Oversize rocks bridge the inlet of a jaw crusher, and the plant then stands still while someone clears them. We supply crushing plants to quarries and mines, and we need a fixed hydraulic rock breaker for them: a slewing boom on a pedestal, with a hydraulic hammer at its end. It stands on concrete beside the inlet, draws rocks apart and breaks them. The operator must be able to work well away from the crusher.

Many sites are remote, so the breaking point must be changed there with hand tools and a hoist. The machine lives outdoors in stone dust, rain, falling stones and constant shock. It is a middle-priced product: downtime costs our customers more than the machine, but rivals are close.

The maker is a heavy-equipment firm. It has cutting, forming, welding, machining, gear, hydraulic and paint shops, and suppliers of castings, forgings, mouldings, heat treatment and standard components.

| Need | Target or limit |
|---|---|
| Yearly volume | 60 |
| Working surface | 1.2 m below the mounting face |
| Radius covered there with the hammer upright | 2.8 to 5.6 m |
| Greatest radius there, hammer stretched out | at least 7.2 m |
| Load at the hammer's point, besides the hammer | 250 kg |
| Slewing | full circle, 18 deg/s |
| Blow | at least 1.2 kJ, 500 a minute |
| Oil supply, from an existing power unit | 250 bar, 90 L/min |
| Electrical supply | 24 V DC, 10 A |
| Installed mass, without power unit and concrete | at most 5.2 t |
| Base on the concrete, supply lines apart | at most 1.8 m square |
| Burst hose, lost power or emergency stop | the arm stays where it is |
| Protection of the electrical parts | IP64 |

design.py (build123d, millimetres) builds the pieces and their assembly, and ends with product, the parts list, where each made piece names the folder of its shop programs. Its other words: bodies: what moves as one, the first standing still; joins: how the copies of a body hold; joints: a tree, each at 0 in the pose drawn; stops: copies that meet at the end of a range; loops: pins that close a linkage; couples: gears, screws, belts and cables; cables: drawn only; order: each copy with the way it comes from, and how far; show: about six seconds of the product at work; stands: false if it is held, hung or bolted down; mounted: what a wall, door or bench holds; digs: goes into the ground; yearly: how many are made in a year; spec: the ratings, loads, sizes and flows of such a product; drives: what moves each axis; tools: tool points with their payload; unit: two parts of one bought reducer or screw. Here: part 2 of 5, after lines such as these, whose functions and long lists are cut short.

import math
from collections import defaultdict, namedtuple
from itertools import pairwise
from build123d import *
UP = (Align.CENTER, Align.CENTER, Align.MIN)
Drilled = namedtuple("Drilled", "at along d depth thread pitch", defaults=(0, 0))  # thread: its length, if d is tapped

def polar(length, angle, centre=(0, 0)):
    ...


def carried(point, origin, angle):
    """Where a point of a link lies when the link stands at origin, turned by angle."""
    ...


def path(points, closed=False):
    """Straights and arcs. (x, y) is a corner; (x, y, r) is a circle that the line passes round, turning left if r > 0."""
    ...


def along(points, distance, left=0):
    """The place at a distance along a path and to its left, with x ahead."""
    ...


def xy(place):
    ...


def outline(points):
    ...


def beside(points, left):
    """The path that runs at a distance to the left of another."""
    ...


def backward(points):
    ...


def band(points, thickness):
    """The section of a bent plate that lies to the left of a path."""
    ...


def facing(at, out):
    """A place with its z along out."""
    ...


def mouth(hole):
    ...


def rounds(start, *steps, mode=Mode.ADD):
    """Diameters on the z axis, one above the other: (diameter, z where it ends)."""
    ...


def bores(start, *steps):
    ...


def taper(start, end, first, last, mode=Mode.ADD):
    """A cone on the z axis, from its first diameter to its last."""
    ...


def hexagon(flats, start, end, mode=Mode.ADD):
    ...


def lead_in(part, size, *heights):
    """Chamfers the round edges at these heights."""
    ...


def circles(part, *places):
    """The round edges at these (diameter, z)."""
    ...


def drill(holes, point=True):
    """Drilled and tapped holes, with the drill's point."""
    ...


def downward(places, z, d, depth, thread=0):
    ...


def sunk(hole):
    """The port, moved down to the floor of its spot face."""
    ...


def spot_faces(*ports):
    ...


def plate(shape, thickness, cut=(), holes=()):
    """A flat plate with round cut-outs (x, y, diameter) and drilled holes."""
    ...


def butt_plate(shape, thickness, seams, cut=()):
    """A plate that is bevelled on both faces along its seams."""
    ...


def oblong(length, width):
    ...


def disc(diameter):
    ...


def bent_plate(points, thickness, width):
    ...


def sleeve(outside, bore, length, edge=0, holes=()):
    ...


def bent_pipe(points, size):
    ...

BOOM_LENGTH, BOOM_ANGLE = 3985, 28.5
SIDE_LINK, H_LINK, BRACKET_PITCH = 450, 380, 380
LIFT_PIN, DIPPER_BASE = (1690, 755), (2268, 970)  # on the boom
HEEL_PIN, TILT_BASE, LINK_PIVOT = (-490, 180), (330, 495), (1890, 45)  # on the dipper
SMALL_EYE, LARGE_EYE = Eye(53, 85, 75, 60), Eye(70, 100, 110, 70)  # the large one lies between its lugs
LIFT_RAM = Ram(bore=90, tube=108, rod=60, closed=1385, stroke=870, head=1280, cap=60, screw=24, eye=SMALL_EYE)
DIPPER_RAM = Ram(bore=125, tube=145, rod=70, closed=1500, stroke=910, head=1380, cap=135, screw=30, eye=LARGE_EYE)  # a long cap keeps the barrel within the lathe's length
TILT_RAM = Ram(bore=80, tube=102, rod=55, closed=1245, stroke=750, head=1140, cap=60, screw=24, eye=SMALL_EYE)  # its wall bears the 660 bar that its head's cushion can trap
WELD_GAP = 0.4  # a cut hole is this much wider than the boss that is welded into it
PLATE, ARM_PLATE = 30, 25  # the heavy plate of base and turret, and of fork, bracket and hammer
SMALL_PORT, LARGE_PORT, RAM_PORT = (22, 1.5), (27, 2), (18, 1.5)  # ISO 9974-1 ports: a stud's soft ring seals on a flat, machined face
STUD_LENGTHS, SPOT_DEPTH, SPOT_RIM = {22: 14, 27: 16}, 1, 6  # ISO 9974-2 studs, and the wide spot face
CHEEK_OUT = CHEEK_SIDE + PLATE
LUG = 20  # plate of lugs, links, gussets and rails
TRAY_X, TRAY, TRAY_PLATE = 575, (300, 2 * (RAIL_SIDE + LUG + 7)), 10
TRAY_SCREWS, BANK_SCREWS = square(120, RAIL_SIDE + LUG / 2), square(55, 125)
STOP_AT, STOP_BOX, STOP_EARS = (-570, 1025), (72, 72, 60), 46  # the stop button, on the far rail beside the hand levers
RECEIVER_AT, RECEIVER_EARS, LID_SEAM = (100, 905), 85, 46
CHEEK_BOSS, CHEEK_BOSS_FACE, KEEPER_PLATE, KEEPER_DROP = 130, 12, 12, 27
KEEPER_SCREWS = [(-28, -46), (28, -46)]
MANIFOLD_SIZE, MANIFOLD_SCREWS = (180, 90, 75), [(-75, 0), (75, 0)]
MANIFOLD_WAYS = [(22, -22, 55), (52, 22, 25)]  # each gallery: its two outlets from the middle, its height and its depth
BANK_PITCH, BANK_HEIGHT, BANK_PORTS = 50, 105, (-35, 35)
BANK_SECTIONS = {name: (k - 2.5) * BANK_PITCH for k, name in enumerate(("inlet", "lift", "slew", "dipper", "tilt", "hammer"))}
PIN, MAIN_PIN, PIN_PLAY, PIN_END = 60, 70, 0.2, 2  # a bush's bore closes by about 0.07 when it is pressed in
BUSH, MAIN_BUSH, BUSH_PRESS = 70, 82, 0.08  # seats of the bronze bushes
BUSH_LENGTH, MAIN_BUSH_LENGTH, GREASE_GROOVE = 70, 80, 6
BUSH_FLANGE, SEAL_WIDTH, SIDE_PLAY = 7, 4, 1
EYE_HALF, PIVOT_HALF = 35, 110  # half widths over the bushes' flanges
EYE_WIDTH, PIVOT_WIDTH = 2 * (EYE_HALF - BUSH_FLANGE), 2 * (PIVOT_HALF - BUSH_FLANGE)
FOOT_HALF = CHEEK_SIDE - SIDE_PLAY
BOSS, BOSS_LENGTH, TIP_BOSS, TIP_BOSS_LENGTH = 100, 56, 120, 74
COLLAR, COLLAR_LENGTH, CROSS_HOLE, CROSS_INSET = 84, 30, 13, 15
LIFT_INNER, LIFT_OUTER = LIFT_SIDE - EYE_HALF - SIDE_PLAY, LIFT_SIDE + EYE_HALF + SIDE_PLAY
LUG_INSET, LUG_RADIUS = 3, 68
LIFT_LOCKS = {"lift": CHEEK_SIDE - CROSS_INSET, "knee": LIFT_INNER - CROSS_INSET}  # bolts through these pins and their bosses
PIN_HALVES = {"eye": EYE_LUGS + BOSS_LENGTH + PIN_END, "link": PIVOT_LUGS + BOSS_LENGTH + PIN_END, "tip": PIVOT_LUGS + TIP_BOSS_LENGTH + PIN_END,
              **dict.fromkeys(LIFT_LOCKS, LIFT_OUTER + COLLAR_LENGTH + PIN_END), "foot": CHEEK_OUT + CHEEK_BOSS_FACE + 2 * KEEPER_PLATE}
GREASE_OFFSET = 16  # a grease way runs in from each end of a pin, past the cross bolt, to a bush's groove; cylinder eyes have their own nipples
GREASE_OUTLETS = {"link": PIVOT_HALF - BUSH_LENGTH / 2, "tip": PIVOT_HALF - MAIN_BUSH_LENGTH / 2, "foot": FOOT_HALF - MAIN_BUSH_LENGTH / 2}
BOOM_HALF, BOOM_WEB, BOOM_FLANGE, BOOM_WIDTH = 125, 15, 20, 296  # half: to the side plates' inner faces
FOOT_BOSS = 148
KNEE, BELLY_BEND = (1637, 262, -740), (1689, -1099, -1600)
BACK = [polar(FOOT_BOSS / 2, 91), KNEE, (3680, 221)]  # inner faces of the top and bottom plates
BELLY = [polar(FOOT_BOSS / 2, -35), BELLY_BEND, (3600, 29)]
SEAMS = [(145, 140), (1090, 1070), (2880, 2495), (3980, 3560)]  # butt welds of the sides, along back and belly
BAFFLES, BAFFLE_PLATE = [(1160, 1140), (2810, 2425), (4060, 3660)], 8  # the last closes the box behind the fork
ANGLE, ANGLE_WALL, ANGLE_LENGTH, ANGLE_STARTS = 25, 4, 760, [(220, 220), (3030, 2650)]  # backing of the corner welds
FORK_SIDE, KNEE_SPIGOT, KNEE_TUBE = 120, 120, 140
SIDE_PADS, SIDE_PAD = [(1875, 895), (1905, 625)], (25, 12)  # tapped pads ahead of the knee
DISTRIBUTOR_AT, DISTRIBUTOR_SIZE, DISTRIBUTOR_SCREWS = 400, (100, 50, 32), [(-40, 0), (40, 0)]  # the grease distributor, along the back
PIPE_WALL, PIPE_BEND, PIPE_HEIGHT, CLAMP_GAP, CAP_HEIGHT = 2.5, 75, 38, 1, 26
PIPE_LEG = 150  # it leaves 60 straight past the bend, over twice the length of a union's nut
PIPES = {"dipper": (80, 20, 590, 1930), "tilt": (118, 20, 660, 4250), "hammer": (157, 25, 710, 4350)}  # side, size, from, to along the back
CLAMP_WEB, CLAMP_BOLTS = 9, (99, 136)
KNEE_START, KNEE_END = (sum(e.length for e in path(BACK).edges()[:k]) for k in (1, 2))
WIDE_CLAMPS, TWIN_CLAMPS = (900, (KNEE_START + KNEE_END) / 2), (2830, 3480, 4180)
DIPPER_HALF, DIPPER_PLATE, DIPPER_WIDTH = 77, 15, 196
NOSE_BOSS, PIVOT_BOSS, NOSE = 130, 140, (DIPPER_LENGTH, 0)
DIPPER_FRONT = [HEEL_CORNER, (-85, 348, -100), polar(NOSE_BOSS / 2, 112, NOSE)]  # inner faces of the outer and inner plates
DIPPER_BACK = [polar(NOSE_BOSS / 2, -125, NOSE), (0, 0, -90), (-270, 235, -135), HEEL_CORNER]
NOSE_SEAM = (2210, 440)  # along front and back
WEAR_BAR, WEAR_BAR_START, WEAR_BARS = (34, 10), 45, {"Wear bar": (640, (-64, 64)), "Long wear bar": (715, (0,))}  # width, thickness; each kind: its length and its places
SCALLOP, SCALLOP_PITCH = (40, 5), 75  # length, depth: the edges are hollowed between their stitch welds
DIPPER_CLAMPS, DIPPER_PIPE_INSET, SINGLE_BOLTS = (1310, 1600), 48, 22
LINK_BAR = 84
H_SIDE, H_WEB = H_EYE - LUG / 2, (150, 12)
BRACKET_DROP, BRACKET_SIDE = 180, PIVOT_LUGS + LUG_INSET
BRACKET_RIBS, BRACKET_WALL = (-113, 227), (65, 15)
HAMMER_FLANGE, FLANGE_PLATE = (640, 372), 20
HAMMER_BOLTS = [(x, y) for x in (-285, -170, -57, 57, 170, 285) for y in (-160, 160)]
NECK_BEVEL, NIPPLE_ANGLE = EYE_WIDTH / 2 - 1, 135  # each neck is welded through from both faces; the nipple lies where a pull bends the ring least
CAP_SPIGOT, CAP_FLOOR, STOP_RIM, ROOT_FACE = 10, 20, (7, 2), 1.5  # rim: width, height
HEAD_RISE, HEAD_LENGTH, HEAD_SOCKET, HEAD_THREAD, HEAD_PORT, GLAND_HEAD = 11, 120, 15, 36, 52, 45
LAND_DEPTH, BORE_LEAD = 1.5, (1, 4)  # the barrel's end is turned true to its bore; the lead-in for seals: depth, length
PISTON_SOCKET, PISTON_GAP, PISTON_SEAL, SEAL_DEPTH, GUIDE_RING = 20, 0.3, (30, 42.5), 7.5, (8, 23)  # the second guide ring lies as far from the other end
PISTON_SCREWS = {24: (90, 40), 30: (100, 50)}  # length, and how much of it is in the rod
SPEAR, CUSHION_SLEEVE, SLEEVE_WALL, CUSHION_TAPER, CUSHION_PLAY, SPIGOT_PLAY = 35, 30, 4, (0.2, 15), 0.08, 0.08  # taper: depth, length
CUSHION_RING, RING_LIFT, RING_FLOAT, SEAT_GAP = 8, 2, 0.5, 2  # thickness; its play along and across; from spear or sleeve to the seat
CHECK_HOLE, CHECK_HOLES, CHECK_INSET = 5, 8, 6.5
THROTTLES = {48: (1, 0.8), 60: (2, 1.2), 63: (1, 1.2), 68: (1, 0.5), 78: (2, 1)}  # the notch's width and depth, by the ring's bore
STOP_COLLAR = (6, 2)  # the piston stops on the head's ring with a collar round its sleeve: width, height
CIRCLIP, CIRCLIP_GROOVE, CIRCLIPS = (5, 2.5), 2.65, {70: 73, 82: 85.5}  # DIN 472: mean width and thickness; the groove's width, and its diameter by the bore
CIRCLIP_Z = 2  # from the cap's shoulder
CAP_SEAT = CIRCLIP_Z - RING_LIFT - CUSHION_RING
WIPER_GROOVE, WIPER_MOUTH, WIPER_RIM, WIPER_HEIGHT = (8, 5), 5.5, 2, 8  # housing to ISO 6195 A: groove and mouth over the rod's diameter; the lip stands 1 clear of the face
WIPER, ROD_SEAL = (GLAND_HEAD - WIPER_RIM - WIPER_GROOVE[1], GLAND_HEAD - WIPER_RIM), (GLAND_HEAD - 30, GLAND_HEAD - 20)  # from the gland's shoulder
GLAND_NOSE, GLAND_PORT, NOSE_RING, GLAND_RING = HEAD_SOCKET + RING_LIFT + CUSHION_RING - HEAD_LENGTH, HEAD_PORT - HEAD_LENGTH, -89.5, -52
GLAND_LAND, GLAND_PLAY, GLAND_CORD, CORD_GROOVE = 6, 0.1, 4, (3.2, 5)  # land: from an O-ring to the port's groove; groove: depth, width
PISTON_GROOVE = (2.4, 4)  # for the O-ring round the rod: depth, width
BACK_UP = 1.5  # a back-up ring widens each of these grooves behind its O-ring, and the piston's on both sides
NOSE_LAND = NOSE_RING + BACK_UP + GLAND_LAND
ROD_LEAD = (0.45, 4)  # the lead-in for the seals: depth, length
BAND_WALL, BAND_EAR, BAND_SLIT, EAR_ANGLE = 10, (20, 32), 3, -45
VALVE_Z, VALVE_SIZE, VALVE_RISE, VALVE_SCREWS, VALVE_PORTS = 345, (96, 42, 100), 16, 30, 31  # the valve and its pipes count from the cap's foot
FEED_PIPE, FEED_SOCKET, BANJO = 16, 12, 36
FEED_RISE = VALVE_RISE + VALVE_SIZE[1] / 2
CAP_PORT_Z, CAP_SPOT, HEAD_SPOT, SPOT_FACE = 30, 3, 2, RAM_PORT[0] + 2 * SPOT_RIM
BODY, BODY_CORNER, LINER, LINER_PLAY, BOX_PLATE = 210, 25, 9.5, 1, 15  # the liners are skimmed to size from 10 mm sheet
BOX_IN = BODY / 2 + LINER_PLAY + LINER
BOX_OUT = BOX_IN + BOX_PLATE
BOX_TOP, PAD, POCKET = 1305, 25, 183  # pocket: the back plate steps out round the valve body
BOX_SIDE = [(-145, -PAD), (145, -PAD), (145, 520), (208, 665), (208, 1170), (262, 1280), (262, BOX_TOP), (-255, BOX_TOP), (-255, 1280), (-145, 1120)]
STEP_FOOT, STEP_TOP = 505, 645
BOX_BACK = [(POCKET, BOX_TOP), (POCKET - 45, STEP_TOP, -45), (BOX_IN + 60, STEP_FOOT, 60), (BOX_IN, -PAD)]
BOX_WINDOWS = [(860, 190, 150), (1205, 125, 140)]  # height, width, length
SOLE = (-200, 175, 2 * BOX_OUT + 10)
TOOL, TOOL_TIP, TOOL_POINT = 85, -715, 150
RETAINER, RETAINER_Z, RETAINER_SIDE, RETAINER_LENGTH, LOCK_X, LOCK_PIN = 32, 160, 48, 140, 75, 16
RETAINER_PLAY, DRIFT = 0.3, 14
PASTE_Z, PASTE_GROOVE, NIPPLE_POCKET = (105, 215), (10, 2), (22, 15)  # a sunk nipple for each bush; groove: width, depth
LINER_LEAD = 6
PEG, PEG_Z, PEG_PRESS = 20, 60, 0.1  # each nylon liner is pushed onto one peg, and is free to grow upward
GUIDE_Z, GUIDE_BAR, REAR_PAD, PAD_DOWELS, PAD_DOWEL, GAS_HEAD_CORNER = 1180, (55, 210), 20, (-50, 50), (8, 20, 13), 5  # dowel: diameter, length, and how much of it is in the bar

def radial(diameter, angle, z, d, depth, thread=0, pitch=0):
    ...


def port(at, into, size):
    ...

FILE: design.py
def make_tray():
    return plate(oblong(*TRAY), TRAY_PLATE, [(x, y, 11) for x, y in TRAY_SCREWS + BANK_SCREWS])


CHEEK_BOSS_HOLES = downward(KEEPER_SCREWS, PLATE + CHEEK_BOSS_FACE, 12, 0, 21)


def make_cheek_boss():
    top = PLATE + CHEEK_BOSS_FACE
    with BuildPart() as part:
        rounds(0, (CHEEK_BOSS, PLATE), (CHEEK_BOSS + 26, top))
        Hole(MAIN_PIN / 2)
        lead_in(part, 1, 0, top)
        drill(CHEEK_BOSS_HOLES)
    return part.part


def cross_hole(diameter, z):
    return radial(diameter, 90, z, CROSS_HOLE, diameter + 2)


LIFT_BOSS_FOOT = LIFT_LOCKS["lift"] - CROSS_INSET
LIFT_BOSS_HOLE = cross_hole(BOSS, CROSS_INSET)


def make_lift_boss():
    """It reaches in past the cheek, to take the bolt that locks the pin."""
    return sleeve(BOSS, PIN, LIFT_INNER - LIFT_BOSS_FOOT, 1, [LIFT_BOSS_HOLE])


def make_keeper():
    shape = outline([(-52, -KEEPER_DROP), (-40, -58, 12), (40, -58, 12), (52, -KEEPER_DROP)])
    return plate(shape, KEEPER_PLATE, [(x, y, 13.5) for x, y in KEEPER_SCREWS])


def make_name_plate():
    with BuildPart() as part:
        with BuildSketch():
            RectangleRounded(2 * RECEIVER_EARS + 24, 56, 5)
            with GridLocations(2 * RECEIVER_EARS, 0, 2, 1):
                Circle(4.5, mode=Mode.SUBTRACT)
        extrude(amount=2)
    return part.part


def make_receiver():
    """The radio receiver: a case with two ears and an aerial, and a lid with a sunk panel of lamps; its plug hangs below."""
    with BuildPart() as part:
        Box(145, 155, 82, align=UP)
        chamfer(part.edges().filter_by(Axis.Z), 14)
        chamfer(part.edges().group_by(Axis.Z)[-1], 7)
        foot = part.faces().sort_by(Axis.Z)[0]
        extrude(Pos(0, 0, LID_SEAM) * (foot - Face(foot.outer_wire().offset_2d(-2))), 2, (0, 0, 1), mode=Mode.SUBTRACT)
        with Locations((0, 0, 79)):
            Box(96, 70, 3, align=UP, mode=Mode.SUBTRACT)
            with GridLocations(30, 16, 3, 3):
                Box(12, 7, 1.5, align=UP)
        Box(2 * RECEIVER_EARS + 24, 30, 4, align=UP)
        with Locations(facing((0, 77, 40), (0, 1, 0))):
            Cylinder(6, 35, align=UP)
        with GridLocations(2 * RECEIVER_EARS, 0, 2, 1):
            Hole(4.5)
        with Locations((0, -77.5, 40)):
            Box(76, 24, 30, mode=Mode.SUBTRACT)
    return part.part


def make_receiver_plug():
    with BuildPart() as part:
        for size, z in (((76, 30, 12), -12), ((100, 44, 24), 0), ((84, 40, 34), 24)):
            with Locations((0, 0, z)):
                Box(*size, align=UP)
        hexagon(32, 58, 70)
        rounds(70, (28, 90))
        bores(60, (20, 90))
    return part.part


STOP_GLAND, GLAND_LENGTH = facing((STOP_BOX[0] / 2, 22, STOP_BOX[2] / 2), (1, 0, 0)), 20


def make_stop_box():
    """A case with two ears, the button's collar on top and a cable gland toward +x."""
    top = STOP_BOX[2]
    with BuildPart() as part:
        Box(*STOP_BOX, align=UP)
        fillet(part.edges().filter_by(Axis.Z), 8)
        Box(2 * STOP_EARS + 16, 20, 4, align=UP)
        with GridLocations(2 * STOP_EARS, 0, 2, 1):
            Hole(3.3)
        with Locations(STOP_GLAND):
            Cylinder(8, GLAND_LENGTH, align=UP)
        rounds(top, (30, top + 10))
        bores(top - 10, (22, top + 10))
    return part.part


def make_stop_button():
    with BuildPart() as part:
        rounds(STOP_BOX[2] - 10, (22, STOP_BOX[2] + 16), (40, STOP_BOX[2] + 30))
        fillet(part.edges().sort_by(Axis.Z)[-1], 8)
    return part.part


BANK_OUTLETS = {name: [port((x, y, BANK_HEIGHT), (0, 0, -1), LARGE_PORT if name in ("inlet", "hammer") else SMALL_PORT) for x in BANK_PORTS[:1 if name == "hammer" else 2]]
                for name, y in BANK_SECTIONS.items()}
BANK_TAPS = [Drilled((x, y, 0), (0, 0, 1), 10, 0, 20) for x, y in BANK_SCREWS]


def make_valve_bank():
    """An inlet with the coil of its dump valve, and five proportional sections, each with its coil block in front and a hand lever behind. The hammer's has one port and one coil."""
    with BuildPart() as part:
        Box(130, len(BANK_SECTIONS) * BANK_PITCH, BANK_HEIGHT - 10, align=UP)
        for name, y in BANK_SECTIONS.items():
            with Locations((0, y, 0)):
                Box(140, BANK_PITCH - 3, BANK_HEIGHT, align=UP)
            with Locations((-110, y, 48)):
                Box(80, 42, 40 if name == "hammer" else 75)
            if name != "inlet":
                with Locations((95, y, 20)):
                    Box(50, 38, 50, align=UP)
                with Locations(facing((105, y, 60), (0.85, 0, 0.5))):
                    Cylinder(4, 90, align=UP)
                    with Locations((0, 0, 80)):
                        Cylinder(10, 50, align=UP)
        drill([hole for section in BANK_OUTLETS.values() for hole in section] + BANK_TAPS, point=False)
    return part.part


TEE_BODY, TEE_RUN, TEE_BRANCH = 40, 62, (38, 32)  # branch: how far out and how high
TEE_PORTS = [port((0, 0, TEE_RUN), (0, 0, -1), LARGE_PORT), port((TEE_BRANCH[0], 0, TEE_BRANCH[1]), (-1, 0, 0), LARGE_PORT)]


def make_return_tee():
    """It stands in the inlet's tank port. The hammer's return enters its top and leaves by its branch, past every spool."""
    size = LARGE_PORT[0]
    with BuildPart() as part:
        rounds(-STUD_LENGTHS[size], (size, 10), (TEE_BODY, TEE_RUN))
        hexagon(size + 5, 0, 10)
        with Locations(mouth(TEE_PORTS[1])):
            rounds(-TEE_BRANCH[0], (TEE_BODY - 2, 0))
        bores(-STUD_LENGTHS[size], (size - 9, TEE_RUN))
        drill([TEE_PORTS[0], TEE_PORTS[1]._replace(depth=TEE_BRANCH[0])], point=False)
    return part.part


MANIFOLD_INLETS = [sunk(port((0, y, 0), (0, 0, 1), SMALL_PORT)._replace(depth=z)) for _, y, z in MANIFOLD_WAYS]
MANIFOLD_OUTLETS = [sunk(port((side * x, -MANIFOLD_SIZE[1] / 2, z), (0, 1, 0), SMALL_PORT)._replace(depth=MANIFOLD_SIZE[1] / 2 + y)) for side in (1, -1) for x, y, z in MANIFOLD_WAYS]
MANIFOLD_PLUGS = [sunk(Drilled((MANIFOLD_SIZE[0] / 2, y, z), (-1, 0, 0), 16, MANIFOLD_SIZE[0] / 2 + x, 15, 1.5)) for x, y, z in MANIFOLD_WAYS]
MANIFOLD_PORTS = MANIFOLD_PLUGS + MANIFOLD_INLETS + MANIFOLD_OUTLETS
MANIFOLD_HOLES = MANIFOLD_PORTS + downward(MANIFOLD_SCREWS, MANIFOLD_SIZE[2], 11, MANIFOLD_SIZE[2] + 2)


def make_manifold():
    """Two tees in one block pipe the lift cylinders in parallel; their hoses leave downward."""
    with BuildPart() as part:
        Box(*MANIFOLD_SIZE, align=UP)
        spot_faces(*MANIFOLD_PORTS)
        drill(MANIFOLD_HOLES)
    return part.part


# ---------------------------------------------------------------- pins, bosses and bushes
LUG_BOSS_HOLE = cross_hole(BOSS, BOSS_LENGTH - CROSS_INSET)
TIP_BOSS_HOLE = cross_hole(TIP_BOSS, TIP_BOSS_LENGTH - CROSS_INSET)
COLLAR_HOLE = cross_hole(COLLAR, COLLAR_LENGTH - CROSS_INSET)


def make_lug_boss():
    return sleeve(BOSS, PIN, BOSS_LENGTH, 1, [LUG_BOSS_HOLE])


def make_tip_boss():
    return sleeve(TIP_BOSS, MAIN_PIN, TIP_BOSS_LENGTH, 1, [TIP_BOSS_HOLE])


def make_pin_collar():
    return sleeve(COLLAR, PIN, COLLAR_LENGTH, 1, [COLLAR_HOLE])


def pin_size(kind):
    return (MAIN_PIN if kind in ("foot", "tip") else PIN) - PIN_PLAY


def grease_holes(kind):
    half = PIN_HALVES[kind]
    return [Drilled((GREASE_OFFSET, 0, end * half), (0, 0, -end), 10, half - GREASE_OUTLETS[kind] + 5, 10, 1) for end in (-1, 1) if kind in GREASE_OUTLETS]


def pin_holes(kind):
    size, half = pin_size(kind), PIN_HALVES[kind]
    outlets = [radial(size, 0, end * GREASE_OUTLETS[kind], 6, size / 2 - GREASE_OFFSET) for end in (-1, 1) if kind in GREASE_OUTLETS]
    bolted = {"foot": (), "eye": (1,), "tip": (1,)}.get(kind, (-1, 1))
    locks = [cross_hole(size, side * LIFT_LOCKS[kind]) for side in bolted if kind in LIFT_LOCKS]
    return grease_holes(kind) + outlets + locks + [cross_hole(size, side * (half - PIN_END - CROSS_INSET)) for side in bolted]


def pin(kind):
    half = PIN_HALVES[kind]
    with BuildPart() as part:
        rounds(-half, (pin_size(kind), half))
        lead_in(part, PIN_END, -half, half)
        drill(pin_holes(kind))
    return part.part


def make_eye_pin():
    return pin("eye")


def make_link_pin():
    return pin("link")


def make_lift_pin():
    return pin("lift")


def make_knee_pin():
    return pin("knee")


def make_tip_pin():
    return pin("tip")


KEEPER_SLOT = (CHEEK_OUT + CHEEK_BOSS_FACE + KEEPER_PLATE / 2, KEEPER_PLATE + 1, KEEPER_DROP - 0.2)  # middle, width, floor


def make_foot_pin():
    middle, width, floor = KEEPER_SLOT
    with BuildPart() as part:
        add(pin("foot"))
        with Locations((0, -floor, -middle), (0, -floor, middle)):
            Box(MAIN_PIN, MAIN_PIN, width, align=(Align.CENTER, Align.MAX, Align.CENTER), mode=Mode.SUBTRACT)
    return part.part


def bush(bore, seat, flange, length, grooved=True):
    """A bronze bush. Its flange is the thrust washer and takes the dust seal; the flange's face is at z = 0."""
    with BuildPart() as part:
        rounds(-length, (seat + BUSH_PRESS, -BUSH_FLANGE), (flange, 0))
        bores(-length, (bore, -SEAL_WIDTH), (bore + 2 * SEAL_WIDTH, 0))
        if grooved:
            bores(-(length + GREASE_GROOVE) / 2, (bore + 2, (GREASE_GROOVE - length) / 2))
        lead_in(part, 0.8, -length)
    return part.part


def make_eye_bush():
    """The gap between an eye's two bushes is their grease groove."""
    return bush(PIN, BUSH, 92, EYE_HALF - 1, grooved=False)


def make_pivot_bush():
    return bush(PIN, BUSH, 92, BUSH_LENGTH)


def make_main_bush():
    return bush(MAIN_PIN, MAIN_BUSH, 112, MAIN_BUSH_LENGTH)


def make_link_boss():
    return sleeve(BOSS, BUSH, PIVOT_WIDTH, 1)


def make_link_eye():
    return sleeve(BOSS, BUSH, EYE_WIDTH, 1)


def make_nose_boss():
    return sleeve(NOSE_BOSS, BUSH, PIVOT_WIDTH, 1)


def make_pivot_boss():
    return sleeve(PIVOT_BOSS, MAIN_BUSH, PIVOT_WIDTH, 1)


FOOT_NIPPLES = [radial(FOOT_BOSS, 125, FOOT_HALF - BUSH_FLANGE + side * 15, 10, (FOOT_BOSS - MAIN_BUSH) / 2 + 2, 9, 1) for side in (-1, 1)]


def make_foot_boss():
    return sleeve(FOOT_BOSS, MAIN_BUSH, 2 * (FOOT_HALF - BUSH_FLANGE), 1, FOOT_NIPPLES)


# ---------------------------------------------------------------- boom
def seam(distances):
    """Its two ends, on the back and on the belly."""
    return xy(along(BACK, distances[0])), xy(along(BELLY, distances[1]))


def on_back(distance, above=0):
    """A place on the boom's top plate, or in line with it past its end."""
    within = min(distance, path(BACK).length)
    return along(BACK, within, BOOM_FLANGE + above) * Pos(distance - within, 0)


DISTRIBUTOR = on_back(DISTRIBUTOR_AT) * Rot(-90, 0, 0)
BACK_HOLES = [Drilled(tuple((DISTRIBUTOR * Pos(x, y)).position), tuple(-Plane(DISTRIBUTOR).z_dir), 8, 0, BOOM_FLANGE + 3) for x, y in DISTRIBUTOR_SCREWS]


def make_boom_back():
    with BuildPart() as part:
        add(bent_plate(BACK, BOOM_FLANGE, BOOM_WIDTH))
        drill(BACK_HOLES)
    return part.part


def make_boom_belly():
    return bent_plate(backward(BELLY), BOOM_FLANGE, BOOM_WIDTH)


def make_boom_foot_side():
    return plate(outline([BELLY[0], *seam(SEAMS[0])[::-1], BACK[0]]), BOOM_WEB, [(0, 0, FOOT_BOSS)])


def make_boom_rear_side():
    return butt_plate(outline([*seam(SEAMS[0]), *seam(SEAMS[1])[::-1]]), BOOM_WEB, map(seam, SEAMS[:2]))


def make_boom_knee_side():
    shape = outline([*seam(SEAMS[1]), BELLY_BEND, *seam(SEAMS[2])[::-1], *backward([KNEE])])
    return plate(shape, BOOM_WEB, [(*LIFT_PIN, KNEE_SPIGOT + WELD_GAP)])


def make_boom_front_side():
    return butt_plate(outline([*seam(SEAMS[2]), *seam(SEAMS[3])[::-1]]), BOOM_WEB, map(seam, SEAMS[2:]))


def make_boom_fork():
    """Past the top plate's end its edge steps up, flush with that plate."""
    end = on_back(path(BACK).length)
    nose = -(end.inverse() * Pos(BOOM_LENGTH, 0)).position.Y
    return plate(outline([*seam(SEAMS[3]), BELLY[-1], (BOOM_LENGTH, 0, nose), xy(end), BACK[-1]]), ARM_PLATE, [(BOOM_LENGTH, 0, TIP_BOSS + WELD_GAP)])


def baffle(distances, half, vent):
    with BuildPart() as part:
        with BuildSketch() as sketch:
            Rectangle(math.floor(distances - 1.5), 2 * half)
            if vent:
                chamfer(sketch.vertices(), 15)
                Circle(vent / 2, mode=Mode.SUBTRACT)
        extrude(amount=BAFFLE_PLATE)
    return part.part


def make_rear_baffle():
    return baffle(math.dist(*seam(BAFFLES[0])), BOOM_HALF, 80)


def make_front_baffle():
    return baffle(math.dist(*seam(BAFFLES[1])), BOOM_HALF, 80)


def make_boom_end_plate():
    return baffle(math.dist(*seam(BAFFLES[2])), FORK_SIDE, 0)


SIDE_PAD_HOLES = downward([(0, 0)], SIDE_PAD[1], 8, 0, SIDE_PAD[1] + 3)


def make_side_pad():
    return plate(disc(SIDE_PAD[0]), SIDE_PAD[1], holes=SIDE_PAD_HOLES)


def make_backing_angle():
    return plate(outline([(0, 0), (ANGLE, 0), (ANGLE, ANGLE_WALL), (ANGLE_WALL, ANGLE_WALL), (ANGLE_WALL, ANGLE), (0, ANGLE)]), ANGLE_LENGTH)


def make_knee_tube():
    return sleeve(KNEE_TUBE, KNEE_SPIGOT + 1, 2 * BOOM_HALF)


KNEE_BOSS_HOLE = cross_hole(BOSS, LIFT_LOCKS["knee"] - BOOM_HALF - BOOM_WEB)


def make_knee_boss():
    """z = 0 bears on the side plate; the spigot goes through it into the cross tube. Its nose takes the bolt that locks the pin."""
    top = LIFT_INNER - BOOM_HALF - BOOM_WEB
    nose = top - 2 * CROSS_INSET
    with BuildPart() as part:
        rounds(-25, (KNEE_SPIGOT, 0), (220, 10), (BOSS, top))
        with Locations((0, 0, 10)):
            Cone(75, BOSS / 2, nose - 10, align=UP)
        Hole(PIN / 2)
        lead_in(part, 1, -25, top)
        drill([KNEE_BOSS_HOLE])
    return part.part


def make_boom_lug():
    tail, toe = KNEE_END - 120, KNEE_END + 400
    with BuildPart() as part:
        with BuildSketch():
            add(outline([xy(on_back(tail, -60)), xy(on_back(toe, -60)), xy(on_back(toe, 20)), (*DIPPER_BASE, LUG_RADIUS), xy(on_back(tail, 20))]))
            add(band(beside(BACK, BOOM_FLANGE - 100), 100), mode=Mode.SUBTRACT)
            with Locations(DIPPER_BASE):
                Circle((BOSS + WELD_GAP) / 2, mode=Mode.SUBTRACT)
        extrude(amount=LUG)
    return part.part


def boom_pipe(name):
    """Its corners: it turns up toward the valve, and crosses the bend in two kinks; the short pipe ends between them."""
    start, end = PIPES[name][2:]
    radius = -KNEE[2] + BOOM_FLANGE + PIPE_HEIGHT
    kink = radius * math.tan((KNEE_END - KNEE_START) / -KNEE[2] / 4)
    first = on_back(start, PIPE_HEIGHT)
    onward = [on_back(KNEE_END, PIPE_HEIGHT) * Pos(-kink, 0), on_back(end, PIPE_HEIGHT)] if end > KNEE_END else [on_back(WIDE_CLAMPS[1], PIPE_HEIGHT) * Pos(end - WIDE_CLAMPS[1], 0)]
    return [xy(place) for place in (first * Pos(polar(PIPE_LEG, 80)), first, on_back(KNEE_START, PIPE_HEIGHT) * Pos(kink, 0), *onward)]


def make_boom_dipper_pipe():
    return bent_pipe(boom_pipe("dipper"), PIPES["dipper"][1])


def make_boom_tilt_pipe():
    return bent_pipe(boom_pipe("tilt"), PIPES["tilt"][1])


def make_boom_hammer_pipe():
    return bent_pipe(boom_pipe("hammer"), PIPES["hammer"][1])


# Each clamp: its pipes (place, size) and its bolts, across the arm; y = 0 is the pipes' middle.
CLAMPS = {"wide": ([(s * side, size) for side, size, *_ in PIPES.values() for s in (-1, 1)], [s * x for x in CLAMP_BOLTS for s in (-1, 1)]),
          "twin": ([(PIPES[name][0] - CLAMP_BOLTS[1], PIPES[name][1]) for name in ("tilt", "hammer")], [0]),
          "single": ([(0, PIPES["hammer"][1])], [-SINGLE_BOLTS, SINGLE_BOLTS])}


def clamp_holes(kind, cap):
    if cap:
        return [Drilled((x, CAP_HEIGHT, LUG / 2), (0, -1, 0), 9, CAP_HEIGHT + 2) for x in CLAMPS[kind][1]]
    return [Drilled((x, -CLAMP_GAP / 2, LUG / 2), (0, -1, 0), 8, 0, 22) for x in CLAMPS[kind][1]]


def clamp(kind, cap):
    pipes, bolts = CLAMPS[kind]
    edges = [x + side * (size / 2 + CLAMP_WEB) for x, size in [*pipes, *((x, 6) for x in bolts)] for side in (-1, 1)]
    left, right = min(edges), max(edges)
    if cap:
        shape = [(left, CLAMP_GAP / 2), (right, CLAMP_GAP / 2), (right - 10, CAP_HEIGHT - 10, 10), (left + 10, CAP_HEIGHT - 10, 10)]
    else:
        shape = [(left, -PIPE_HEIGHT), (right, -PIPE_HEIGHT), (right, -CLAMP_GAP / 2), (left, -CLAMP_GAP / 2)]
    return plate(outline(shape), LUG, [(x, 0, size) for x, size in pipes], clamp_holes(kind, cap))


def make_wide_clamp():
    return clamp("wide", False)


def make_wide_cap():
    return clamp("wide", True)


def make_twin_clamp():
    return clamp("twin", False)


def make_twin_cap():
    return clamp("twin", True)


def make_single_clamp():
    return clamp("single", False)


def make_single_cap():
    return clamp("single", True)


# ---------------------------------------------------------------- dipper
def nose_seam():
    return xy(along(DIPPER_FRONT, NOSE_SEAM[0])), xy(along(DIPPER_BACK, NOSE_SEAM[1]))


def make_dipper_front():
    return bent_plate(DIPPER_FRONT, DIPPER_PLATE, DIPPER_WIDTH)


def make_dipper_back():
    return bent_plate(DIPPER_BACK, DIPPER_PLATE, DIPPER_WIDTH)


def make_dipper_side():
    return plate(outline([*DIPPER_FRONT[:-1], *nose_seam(), *DIPPER_BACK[1:-1]]), DIPPER_PLATE, [(0, 0, PIVOT_BOSS + WELD_GAP)])


def make_dipper_nose_side():
    front, back = nose_seam()
    return butt_plate(outline([front, DIPPER_FRONT[-1], DIPPER_BACK[0], back]), DIPPER_PLATE, [nose_seam()], [(*NOSE, NOSE_BOSS), (*LINK_PIVOT, BOSS + WELD_GAP)])


def dipper_baffle():
    """It stands under the tilt cylinder's lugs."""
    return xy(along(DIPPER_FRONT, 800)), xy(along(DIPPER_BACK, 1830))


def make_dipper_baffle():
    return baffle(math.dist(*dipper_baffle()), DIPPER_HALF, 60)


def make_heel_lug():
    root, corner_at = path(DIPPER_BACK).length - 400, path(DIPPER_BACK).length - 5
    with BuildPart() as part:
        with BuildSketch():
            add(outline([xy(along(DIPPER_BACK, corner_at)), xy(along(DIPPER_BACK, corner_at, 26)), (*HEEL_PIN, 76), xy(along(DIPPER_BACK, root, 26)), xy(along(DIPPER_BACK, root))]))
            add(outline(beside(DIPPER_BACK, DIPPER_PLATE)), mode=Mode.SUBTRACT)
            with Locations(HEEL_PIN):
                Circle((BOSS + WELD_GAP) / 2, mode=Mode.SUBTRACT)
        extrude(amount=LUG)
    return part.part


def make_tilt_lug():
    tail, toe = ([xy(along(DIPPER_FRONT, distance, DIPPER_PLATE + rise)) for rise in (0, 18)] for distance in (500, 840))
    return plate(outline([tail[0], *toe, (*TILT_BASE, LUG_RADIUS), tail[1]]), LUG, [(*TILT_BASE, BOSS + WELD_GAP)])


def wear_bar(length):
    (width, thickness), (span, depth) = WEAR_BAR, SCALLOP
    radius = (span**2 / 4 + depth**2) / (2 * depth)
    with BuildPart() as part:
        with BuildSketch():
            SlotOverall(length, width)
            with GridLocations(SCALLOP_PITCH, width + 2 * (radius - depth), length // SCALLOP_PITCH, 2):
                Circle(radius, mode=Mode.SUBTRACT)
        extrude(amount=thickness)
    return part.part


def make_wear_bar():
    return wear_bar(WEAR_BARS["Wear bar"][0])


def make_long_wear_bar():
    return wear_bar(WEAR_BARS["Long wear bar"][0])


def dipper_pipe():
    first, last = (along(DIPPER_FRONT, distance, -DIPPER_PIPE_INSET) for distance in (DIPPER_CLAMPS[0] - 80, DIPPER_CLAMPS[1] + 70))
    return [xy(first * Pos(polar(90, -135))), xy(first), xy(last), xy(last * Pos(polar(90, -30)))]


def make_dipper_pipe():
    return bent_pipe(dipper_pipe(), PIPES["hammer"][1])


# ---------------------------------------------------------------- links and bracket
def link_bar(length):
    """A bar whose hollow ends fit between two bosses."""
    end = math.sqrt(BOSS**2 - LINK_BAR**2) / 2 + 8
    return plate(Pos(length / 2, 0) * oblong(length - 2 * end, LINK_BAR), LUG, [(0, 0, BOSS), (length, 0, BOSS)])


def make_side_link():
    return link_bar(SIDE_LINK)


def make_h_link_bar():
    return link_bar(H_LINK)


def make_h_link_web():
    return plate(oblong(H_WEB[0], 2 * H_SIDE), H_WEB[1])


def make_bracket_side():
    shape = outline([(-LUG_RADIUS, -BRACKET_DROP), (BRACKET_PITCH + LUG_RADIUS, -BRACKET_DROP), (BRACKET_PITCH, 0, LUG_RADIUS), (BRACKET_PITCH / 2, 345, -300), (0, 0, LUG_RADIUS)])
    return plate(shape, LUG, [(x, 0, BOSS + WELD_GAP) for x in (0, BRACKET_PITCH)])


BRACKET_HOLES = downward(HAMMER_BOLTS, ARM_PLATE, 22, ARM_PLATE + 2)


def make_bracket_base():
    with BuildPart() as part:
        with BuildSketch():
            RectangleRounded(*HAMMER_FLANGE, 15)
        extrude(amount=ARM_PLATE)
        drill(BRACKET_HOLES)
    return part.part


def rib(width, height):
    return plate(outline([(0, 0), (width, 0), (width, 12), (10, height), (0, height)]), 12)


def make_bracket_rib():
    return rib(48, 100)


def make_bracket_wall():
    return plate(oblong(BRACKET_WALL[0], 2 * BRACKET_SIDE), BRACKET_WALL[1])


# ---------------------------------------------------------------- cylinders
def eye_nipple(size):
    return radial(2 * size.radius, NIPPLE_ANGLE, 0, 10, size.radius - BUSH / 2 + 2, 9, 1)

def eye_blank(size, width):
    with BuildSketch(mode=Mode.PRIVATE) as shape:
        Circle(size.radius)
        Rectangle(size.neck, width, align=(Align.MIN, Align.CENTER))
    return shape.sketch


def eye(size, width):
    """A flame-cut eye; its neck points along +x. The weld fills both bevels, is gouged and fused at the root, and is dressed smooth."""
    with BuildPart() as part:
        extrude(eye_blank(size, width), EYE_WIDTH / 2, both=True)
        chamfer(part.edges().filter_by(Axis.Y).group_by(Axis.X)[-1], NECK_BEVEL)
        Hole(BUSH / 2)
        chamfer(circles(part, (BUSH, -EYE_WIDTH / 2), (BUSH, EYE_WIDTH / 2)), 1)
        drill([eye_nipple(size)])
    return part.part


def make_base_eye():
    return eye(SMALL_EYE, SMALL_EYE.base_width)


def make_rod_eye():
    return eye(SMALL_EYE, SMALL_EYE.rod_width)


def make_dipper_base_eye():
    return eye(LARGE_EYE, LARGE_EYE.base_width)


def make_dipper_rod_eye():
    return eye(LARGE_EYE, LARGE_EYE.rod_width)


def spear_bore(ram):
    return 2 * ram.screw


def sleeve_bore(ram):
    return ram.rod + 2 * SLEEVE_WALL


def cap_recess(ram):
    return spear_bore(ram) + 22


def head_bores(ram):
    """Under the gland's two O-rings: the first passes the port without touching it."""
    return ram.bore + 8, ram.bore + 10


def cap_port(ram):
    return Drilled((0, ram.tube / 2 - CAP_SPOT, CAP_PORT_Z), (0, -1, 0), RAM_PORT[0], (ram.tube - spear_bore(ram)) / 2, 16, RAM_PORT[1])


def head_port(ram):
    return Drilled((0, ram.tube / 2 + HEAD_RISE - HEAD_SPOT, HEAD_PORT), (0, -1, 0), RAM_PORT[0], 0, 22, RAM_PORT[1])


def cap(ram):
    """Its shoulder is bevelled for the barrel's butt weld, which the spigot backs. The piston stops on the spigot's rim, and a circlip keeps the cushion ring in its recess."""
    recess, top, clip = cap_recess(ram), ram.cap + CAP_SPIGOT, ram.cap + CIRCLIP_Z
    with BuildPart() as part:
        rounds(0, (ram.tube, ram.cap), (ram.bore - SPIGOT_PLAY, top))
        chamfer(circles(part, (ram.tube, 0)), 3)
        chamfer(circles(part, (ram.tube, ram.cap)), (ram.tube - ram.bore) / 2 - ROOT_FACE)
        lead_in(part, 1, top)
        bores(CAP_FLOOR, (spear_bore(ram) + 2 * SEAT_GAP, ram.cap + CAP_SEAT), (recess, clip), (CIRCLIPS[recess], clip + CIRCLIP_GROOVE), (recess, top - STOP_RIM[1]),
              (max(recess, ram.bore - 2 * STOP_RIM[0]), top))
        spot_faces(cap_port(ram))
        drill([cap_port(ram)])
    return part.part


def check_holes(bore):
    return downward([polar(bore / 2 + CHECK_INSET, 90 + k * 360 / CHECK_HOLES) for k in range(CHECK_HOLES)], CUSHION_RING, CHECK_HOLE, CUSHION_RING + 1)


def cushion_ring(bore, recess):
    """Its seat is at z = 0, where the notch joins the bore to one of the holes."""
    width, depth = THROTTLES[bore]
    with BuildPart() as part:
        add(sleeve(recess - 2 * RING_FLOAT, bore, CUSHION_RING, 1, check_holes(bore)))
        Box(width, bore / 2 + CHECK_INSET, depth, align=(Align.CENTER, Align.MIN, Align.MIN), mode=Mode.SUBTRACT)
    return part.part


def cap_ring(ram):
    return cushion_ring(spear_bore(ram), cap_recess(ram))


def head_ring(ram):
    return cushion_ring(sleeve_bore(ram), head_bores(ram)[0])


def barrel_z(ram):
    return ram.eye.neck + ram.cap


def head_z(ram):
    return ram.head - GLAND_HEAD - HEAD_LENGTH


def barrel_length(ram):
    return head_z(ram) + HEAD_SOCKET - barrel_z(ram)


def barrel_land(ram):
    return ram.tube - 2 * LAND_DEPTH


def barrel(ram):
    """Its turned land centres the head. The head's weld fills the slope behind the land."""
    length, land = barrel_length(ram), barrel_land(ram) - SPIGOT_PLAY
    shoulder = length - HEAD_SOCKET - 2 * LAND_DEPTH
    with BuildPart() as part:
        rounds(0, (ram.tube, shoulder), (land, length))
        taper(shoulder, shoulder + LAND_DEPTH, ram.tube, land)
        bores(0, (ram.bore, length))
        taper(length - BORE_LEAD[1], length, ram.bore, ram.bore + 2 * BORE_LEAD[0], Mode.SUBTRACT)
    return part.part


def gland_thread(ram):
    return ram.bore + 15


def head(ram):
    """The collar on the barrel's open end: the barrel's socket, the gland's two sealing bores with their lead-ins, a relief and the gland's thread."""
    (nose, land), step_z, relief_z = head_bores(ram), HEAD_LENGTH + NOSE_LAND, HEAD_LENGTH - HEAD_THREAD - 6
    with BuildPart() as part:
        rounds(0, (ram.tube + 2 * HEAD_RISE, HEAD_LENGTH))
        lead_in(part, 2, 0, HEAD_LENGTH)
        bores(0, (barrel_land(ram), HEAD_SOCKET), (nose, step_z + BORE_LEAD[1]), (land, relief_z), (gland_thread(ram) + 1, HEAD_LENGTH - HEAD_THREAD), (gland_thread(ram), HEAD_LENGTH))
        chamfer(circles(part, (barrel_land(ram), 0)), 1)
        for z, size in ((step_z, nose), (relief_z - BORE_LEAD[1], land)):
            taper(z, z + BORE_LEAD[1], size, size + 2 * BORE_LEAD[0], Mode.SUBTRACT)
        spot_faces(head_port(ram))
        drill([head_port(ram)])
    return part.part


def gland_waist(ram):
    return ram.bore + 4


def gland_holes(ram):
    """For a pin spanner, and from the cushion's bore out to the port."""
    ways = [radial(gland_waist(ram), 45 + 90 * k, GLAND_PORT, 10, (gland_waist(ram) - sleeve_bore(ram)) / 2) for k in range(4)]
    return downward([(side * (ram.rod + ram.tube + 2) / 4, 0) for side in (-1, 1)], GLAND_HEAD, 8, 10) + ways


def cord_groove(bore, z):
    """The steps of a land, up to the end of its O-ring's groove."""
    depth, width = CORD_GROOVE
    return (bore - GLAND_PLAY, z - width / 2), (bore - 2 * depth, z + width / 2 + BACK_UP)


def gland(ram):
    """It is centred by the head alone. Its nose is the cushion ring's seat, and an O-ring seals each side of the port."""
    (nose, land), thread, way = head_bores(ram), gland_thread(ram), ram.rod + 0.2
    with BuildPart() as part:
        rounds(GLAND_NOSE, *cord_groove(nose, NOSE_RING), (nose - GLAND_PLAY, NOSE_LAND), (gland_waist(ram), GLAND_RING - GLAND_LAND), *cord_groove(land, GLAND_RING),
               (land - GLAND_PLAY, 2 - HEAD_THREAD), (thread, -6), (thread - 3.5, 0), (ram.tube + 8, GLAND_HEAD))
        lead_in(part, 1, GLAND_NOSE, GLAND_HEAD)
        bores(GLAND_NOSE, (sleeve_bore(ram) + 2 * SEAT_GAP, GLAND_PORT + 10), (way, ROD_SEAL[0]), (ram.rod + 10, ROD_SEAL[1]), (way, WIPER[0]),
              (ram.rod + WIPER_GROOVE[0], WIPER[1]), (ram.rod + WIPER_MOUTH, GLAND_HEAD))
        drill(gland_holes(ram))
    return part.part


def piston_length(ram):
    """Between its two stop faces."""
    return ram.head - GLAND_HEAD + GLAND_NOSE - CUSHION_RING - barrel_z(ram) - CAP_SPIGOT - ram.stroke


def guide_rings(ram):
    return [GUIDE_RING, tuple(piston_length(ram) - STOP_COLLAR[1] - z for z in GUIDE_RING[::-1])]


def rod_z(ram):
    """From the piston's face to the rod's end."""
    return piston_length(ram) - PISTON_SOCKET


def screw_seat(ram):
    length, engaged = PISTON_SCREWS[ram.screw]
    return rod_z(ram) + engaged - length


def piston(ram):
    """A hollow spear round the screw's head and a sleeve round the rod cushion the two ends of the stroke."""
    size, socket, length, ring_z = ram.bore - 2 * PISTON_GAP, ram.rod + 0.1, piston_length(ram), rod_z(ram) + PISTON_SOCKET / 2
    spear, plunger, top, (slope, run) = spear_bore(ram) - CUSHION_PLAY, sleeve_bore(ram) - CUSHION_PLAY, length + CUSHION_SLEEVE, CUSHION_TAPER
    grooves = sorted([(*PISTON_SEAL, ram.bore - 2 * SEAL_DEPTH), *((*ring, ram.bore - 3.1) for ring in guide_rings(ram))])
    cord_root, half = ram.rod + 2 * PISTON_GROOVE[0], PISTON_GROOVE[1] / 2 + BACK_UP
    with BuildPart() as part:
        rounds(run - SPEAR, (spear, 0), *(step for start, end, root in grooves for step in ((size, start), (root, end))), (size, length - STOP_COLLAR[1]),
               (sleeve_bore(ram) + 2 * STOP_COLLAR[0], length), (plunger, top - run))
        taper(-SPEAR, run - SPEAR, spear - 2 * slope, spear)
        taper(top - run, top, plunger, plunger - 2 * slope)
        bores(-SPEAR, (SOCKET_HEADS[ram.screw][0] + 2, screw_seat(ram)), (ram.screw + 1, rod_z(ram)), (socket, ring_z - half), (cord_root, ring_z + half), (socket, top))
        lead_in(part, 1, -SPEAR, top)
        chamfer(circles(part, (size, 0), (size, length - STOP_COLLAR[1])), 1)
    return part.part


def rod_length(ram):
    return ram.closed - ram.eye.neck - barrel_z(ram) - CAP_SPIGOT - rod_z(ram)


def rod_holes(ram):
    return [Drilled((0, 0, 0), (0, 0, 1), ram.screw, 0, PISTON_SCREWS[ram.screw][1] + 6)]


def rod_lead(ram):
    return [(ram.rod / 2 - ROD_LEAD[0], 0), (ram.rod / 2, ROD_LEAD[1])]


def rod(ram):
    """Too long for the lathe, it takes the piston by a screw in place of a turned end and a nut."""
    with BuildPart() as part:
        with BuildSketch(Plane.XZ):
            Polygon((0, 0), *rod_lead(ram), (ram.rod / 2, rod_length(ram)), (0, rod_length(ram)), align=None)
        revolve(axis=Axis.Z)
        drill(rod_holes(ram))
    return part.part


def band_screw(ram):
    """The clamp screw's clearance hole and its thread, in the ear."""
    reach = ram.tube / 2 + BAND_WALL + BAND_EAR[0] / 2
    return [Drilled((*carried((reach, side * BAND_EAR[1] / 2), (0, 0), EAR_ANGLE), LUG / 2), (*polar(-side, EAR_ANGLE + 90), 0), *size)
            for side, size in ((1, (9, BAND_EAR[1] / 2)), (-1, (8, 0, BAND_EAR[1] / 2 + 1)))]


def valve_band_holes(ram):
    return [Drilled((side * VALVE_SCREWS, ram.tube / 2 + VALVE_RISE, LUG / 2), (0, -1, 0), 8, 0, 15.5) for side in (-1, 1)] + band_screw(ram)


def valve_band(ram):
    """A slit collar carries the valve, so that no weld pulls the honed bore."""
    top, half, reach = ram.tube / 2 + VALVE_RISE, VALVE_SCREWS + 12, ram.tube / 2 + BAND_WALL + BAND_EAR[0]
    with BuildSketch() as shape:
        add(outline([(half, top), (-half, top), (0, 0, ram.tube / 2 + BAND_WALL)]))
        for width, mode in ((BAND_EAR[1], Mode.ADD), (BAND_SLIT, Mode.SUBTRACT)):
            Rectangle(reach, width, EAR_ANGLE, (Align.MIN, Align.CENTER), mode)
    return plate(shape.sketch, LUG, [(0, 0, ram.tube + SPIGOT_PLAY)], valve_band_holes(ram))


FEED_STARTS = (CAP_PORT_Z + BANJO / 2 - FEED_SOCKET, VALVE_Z + VALVE_SIZE[2] / 2 - FEED_SOCKET)
BASE_FEED = VALVE_Z - VALVE_SIZE[2] / 2 + FEED_SOCKET - FEED_STARTS[0]


def feed_length(ram):
    return head_z(ram) - ram.eye.neck + HEAD_PORT - BANJO / 2 + FEED_SOCKET - FEED_STARTS[1]


def feed_pipe(length):
    return sleeve(FEED_PIPE, FEED_PIPE - 4, length)


def make_base_feed():
    return feed_pipe(BASE_FEED)


def make_cap_ring():
    return cap_ring(LIFT_RAM)


def make_dipper_cap_ring():
    return cap_ring(DIPPER_RAM)


def make_lift_cap():
    return cap(LIFT_RAM)


def make_lift_barrel():
    return barrel(LIFT_RAM)


def make_lift_head():
    return head(LIFT_RAM)


def make_lift_cushion_ring():
    return head_ring(LIFT_RAM)


def make_lift_gland():
    return gland(LIFT_RAM)


def make_lift_piston():
    return piston(LIFT_RAM)


def make_lift_rod():
    return rod(LIFT_RAM)


def make_lift_band():
    return valve_band(LIFT_RAM)


def make_lift_feed():
    return feed_pipe(feed_length(LIFT_RAM))


def make_dipper_cap():
    return cap(DIPPER_RAM)


def make_dipper_barrel():
    return barrel(DIPPER_RAM)


def make_dipper_head():
    return head(DIPPER_RAM)


def make_dipper_cushion_ring():
    return head_ring(DIPPER_RAM)


def make_dipper_gland():
    return gland(DIPPER_RAM)


def make_dipper_piston():
    return piston(DIPPER_RAM)


def make_dipper_rod():
    return rod(DIPPER_RAM)


def make_dipper_band():
    return valve_band(DIPPER_RAM)


def make_dipper_feed():
    return feed_pipe(feed_length(DIPPER_RAM))


def make_tilt_cap():
    return cap(TILT_RAM)


def make_tilt_barrel():
    return barrel(TILT_RAM)


def make_tilt_head():
    return head(TILT_RAM)


def make_tilt_cushion_ring():
    return head_ring(TILT_RAM)


def make_tilt_gland():
    return gland(TILT_RAM)


def make_tilt_piston():
    return piston(TILT_RAM)


def make_tilt_rod():
    return rod(TILT_RAM)


def make_tilt_band():
    return valve_band(TILT_RAM)


def make_tilt_feed():
    return feed_pipe(feed_length(TILT_RAM))


VALVE_INLETS = [port((side * VALVE_PORTS, 0, -VALVE_SIZE[2] / 2), (0, 0, 1), SMALL_PORT) for side in (-1, 1)]


def make_holding_valve():
    """A double counterbalance valve: two hoses in, and a cutting-ring socket at each end for the feed pipes."""
    with BuildPart() as part:
        Box(*VALVE_SIZE)
        chamfer(part.edges().filter_by(Axis.Z), 3)
        with Locations(*(facing((side * VALVE_PORTS, 0, VALVE_SIZE[2] / 2), (0, 0, 1)) for side in (-1, 1))):
            Cylinder(11, 26, align=UP)
        sockets = [Drilled((0, 0, side * VALVE_SIZE[2] / 2), (0, 0, -side), d, depth) for side in (-1, 1) for d, depth in ((FEED_PIPE, FEED_SOCKET), (FEED_PIPE - 4, 30))]
        screws = [Drilled((side * VALVE_SCREWS, VALVE_SIZE[1] / 2, 0), (0, -1, 0), 9, VALVE_SIZE[1]) for side in (-1, 1)]
        drill(VALVE_INLETS + sockets + screws, point=False)
    return part.part


def banjo(rise):
    """A banjo elbow, seated at z = 0; the pipe leaves along +y. It is drawn in one with its hollow bolt."""
    with BuildPart() as part:
        rounds(-12, (RAM_PORT[0], 0), (SPOT_FACE - 2, rise))
        with Locations((0, 0, rise)):
            Box(30, BANJO, 28)
        hexagon(24, rise + 14, rise + 23)
        bores(-12, (11, rise + 6))
        drill([Drilled((0, BANJO / 2, rise), (0, -1, 0), d, depth) for d, depth in ((FEED_PIPE, FEED_SOCKET), (10, BANJO / 2))], point=False)
    return part.part


def make_cap_banjo():
    return banjo(FEED_RISE + CAP_SPOT)


def make_head_banjo():
    return banjo(FEED_RISE - HEAD_RISE + HEAD_SPOT)


# ---------------------------------------------------------------- hammer box
SIDE_OPENINGS = [(LOCK_X, RETAINER_Z, 36), (65, 1055, 52), (0, PEG_Z, PEG + WELD_GAP)]
FRONT_OPENINGS = [*((side * RETAINER_SIDE, RETAINER_Z, DRIFT + 8) for side in (-1, 1)), *((0, z, NIPPLE_POCKET[0] + 8) for z in PASTE_Z)]  # for a drift and the grease gun


def make_box_side():
    with BuildPart() as part:
        with BuildSketch():
            add(outline(BOX_SIDE))
            for x, z, size in SIDE_OPENINGS:
                with Locations((x, z)):
                    Circle(size / 2, mode=Mode.SUBTRACT)
            with Locations((125, BOX_WINDOWS[0][0])):
                SlotOverall(145, 24, rotation=90, mode=Mode.SUBTRACT)
        extrude(amount=BOX_PLATE)
    return part.part


def upright(width, top):
    """A rectangle that stands on the sole."""
    return Pos(0, (top - PAD) / 2) * oblong(width, top + PAD)


def make_box_front():
    return plate(upright(2 * BOX_IN, BOX_TOP), BOX_PLATE, [SIDE_OPENINGS[-1], *FRONT_OPENINGS])


def make_liner_peg():
    """Plug welded, and dressed flush outside."""
    return plate(disc(PEG), BOX_PLATE + 7)


def retainer_windows():
    with BuildSketch(mode=Mode.PRIVATE) as sketch:
        with Locations((-RETAINER_SIDE, RETAINER_Z), (RETAINER_SIDE, RETAINER_Z)):
            SlotOverall(72, RETAINER + 6, rotation=90)
    return sketch.sketch


def back_windows():
    """Across the back plate and up it: for the retainers, the liner's peg, the hoses and the gas valve."""
    with BuildSketch(mode=Mode.PRIVATE) as sketch:
        add(retainer_windows())
        with Locations((0, PEG_Z)):
            Circle((PEG + WELD_GAP) / 2)
        for z, width, height in BOX_WINDOWS:
            with Locations((0, z)):
                RectangleRounded(width, height, 18)
    return sketch.sketch


def make_box_back():
    with BuildPart() as part:
        add(bent_plate(BOX_BACK, BOX_PLATE, 2 * BOX_IN))
        extrude(Plane((0, 0, 0), x_dir=(0, 0, -1), z_dir=(1, 0, 0)) * back_windows(), 2 * POCKET, (1, 0, 0), mode=Mode.SUBTRACT)
    return part.part


def make_step_rib():
    """It carries the step of the back plate, and has a hole for a shackle."""
    shackle = (POCKET + 10, STEP_FOOT + 55)
    with BuildPart() as part:
        with BuildSketch():
            add(outline([(BOX_IN, STEP_FOOT - 25), (BOX_OUT + 8, STEP_FOOT - 25), (*shackle, 25), (POCKET + 22, STEP_TOP), (POCKET - 5, STEP_TOP), (BOX_IN, STEP_FOOT + 5)]))
            add(band(beside(BOX_BACK, -20), BOX_PLATE + 20), mode=Mode.SUBTRACT)
            with Locations(shackle):
                Circle(11, mode=Mode.SUBTRACT)
        extrude(amount=12)
    return part.part


BOX_FLANGE_HOLES = downward(HAMMER_BOLTS, FLANGE_PLATE, 22, FLANGE_PLATE + 2)


def make_box_flange():
    with BuildPart() as part:
        with BuildSketch():
            RectangleRounded(*HAMMER_FLANGE, 15)
            with Locations((-BOX_IN, 0)):
                Rectangle(BOX_IN + POCKET, 2 * BOX_IN, align=(Align.MIN, Align.CENTER), mode=Mode.SUBTRACT)
        extrude(amount=FLANGE_PLATE)
        drill(BOX_FLANGE_HOLES)
    return part.part


def make_box_sole():
    front, rear, width = SOLE
    with BuildPart() as part:
        with BuildSketch():
            with Locations((front, 0)):
                RectangleRounded(rear - front, width, 15, align=(Align.MIN, Align.CENTER))
            Circle(TOOL / 2 + 10, mode=Mode.SUBTRACT)
        extrude(amount=ARM_PLATE)
    return part.part


def make_long_rib():
    return rib(48, 270)


def make_short_rib():
    return rib(48, 120)


def make_sole_rib():
    return rib(40, 100)


def liner(shape, cut=(), pegs=((0, PEG_Z, PEG),)):
    """Its top edge has a lead-in for the cell."""
    with BuildPart() as part:
        add(plate(shape, LINER, [*((x, y, size - PEG_PRESS) for x, y, size in pegs), *cut]))
        chamfer(part.edges().group_by(Axis.Y)[-1].sort_by(Axis.Z)[-1], LINER_LEAD)
    return part.part


def make_side_liner():
    return liner(upright(2 * (BOX_IN - LINER_PLAY), BOX_TOP), [(side * LOCK_X, *SIDE_OPENINGS[0][1:]) for side in (-1, 1)])


def make_front_liner():
    return liner(upright(BODY, BOX_TOP), FRONT_OPENINGS)


def make_back_liner():
    return liner(upright(BODY, STEP_FOOT) - retainer_windows())


PAD_SIDE = BOX_IN - PLATE + REAR_PAD / 2
GUIDE_HOLES = [Drilled((0, y, REAR_PAD / 2), (1, 0, 0), PAD_DOWEL[0], PAD_DOWEL[2] + 2) for y in PAD_DOWELS]


def make_guide_bar():
    """It lies on a side of the box, and its edge at x = 0 carries the rear pad."""
    return plate(Pos(GUIDE_BAR[0] / 2, 0) * oblong(*GUIDE_BAR), PLATE, holes=GUIDE_HOLES)


def make_rear_pad():
    return liner(oblong(REAR_PAD, GUIDE_BAR[1]), pegs=[(0, y, PAD_DOWEL[0]) for y in PAD_DOWELS])
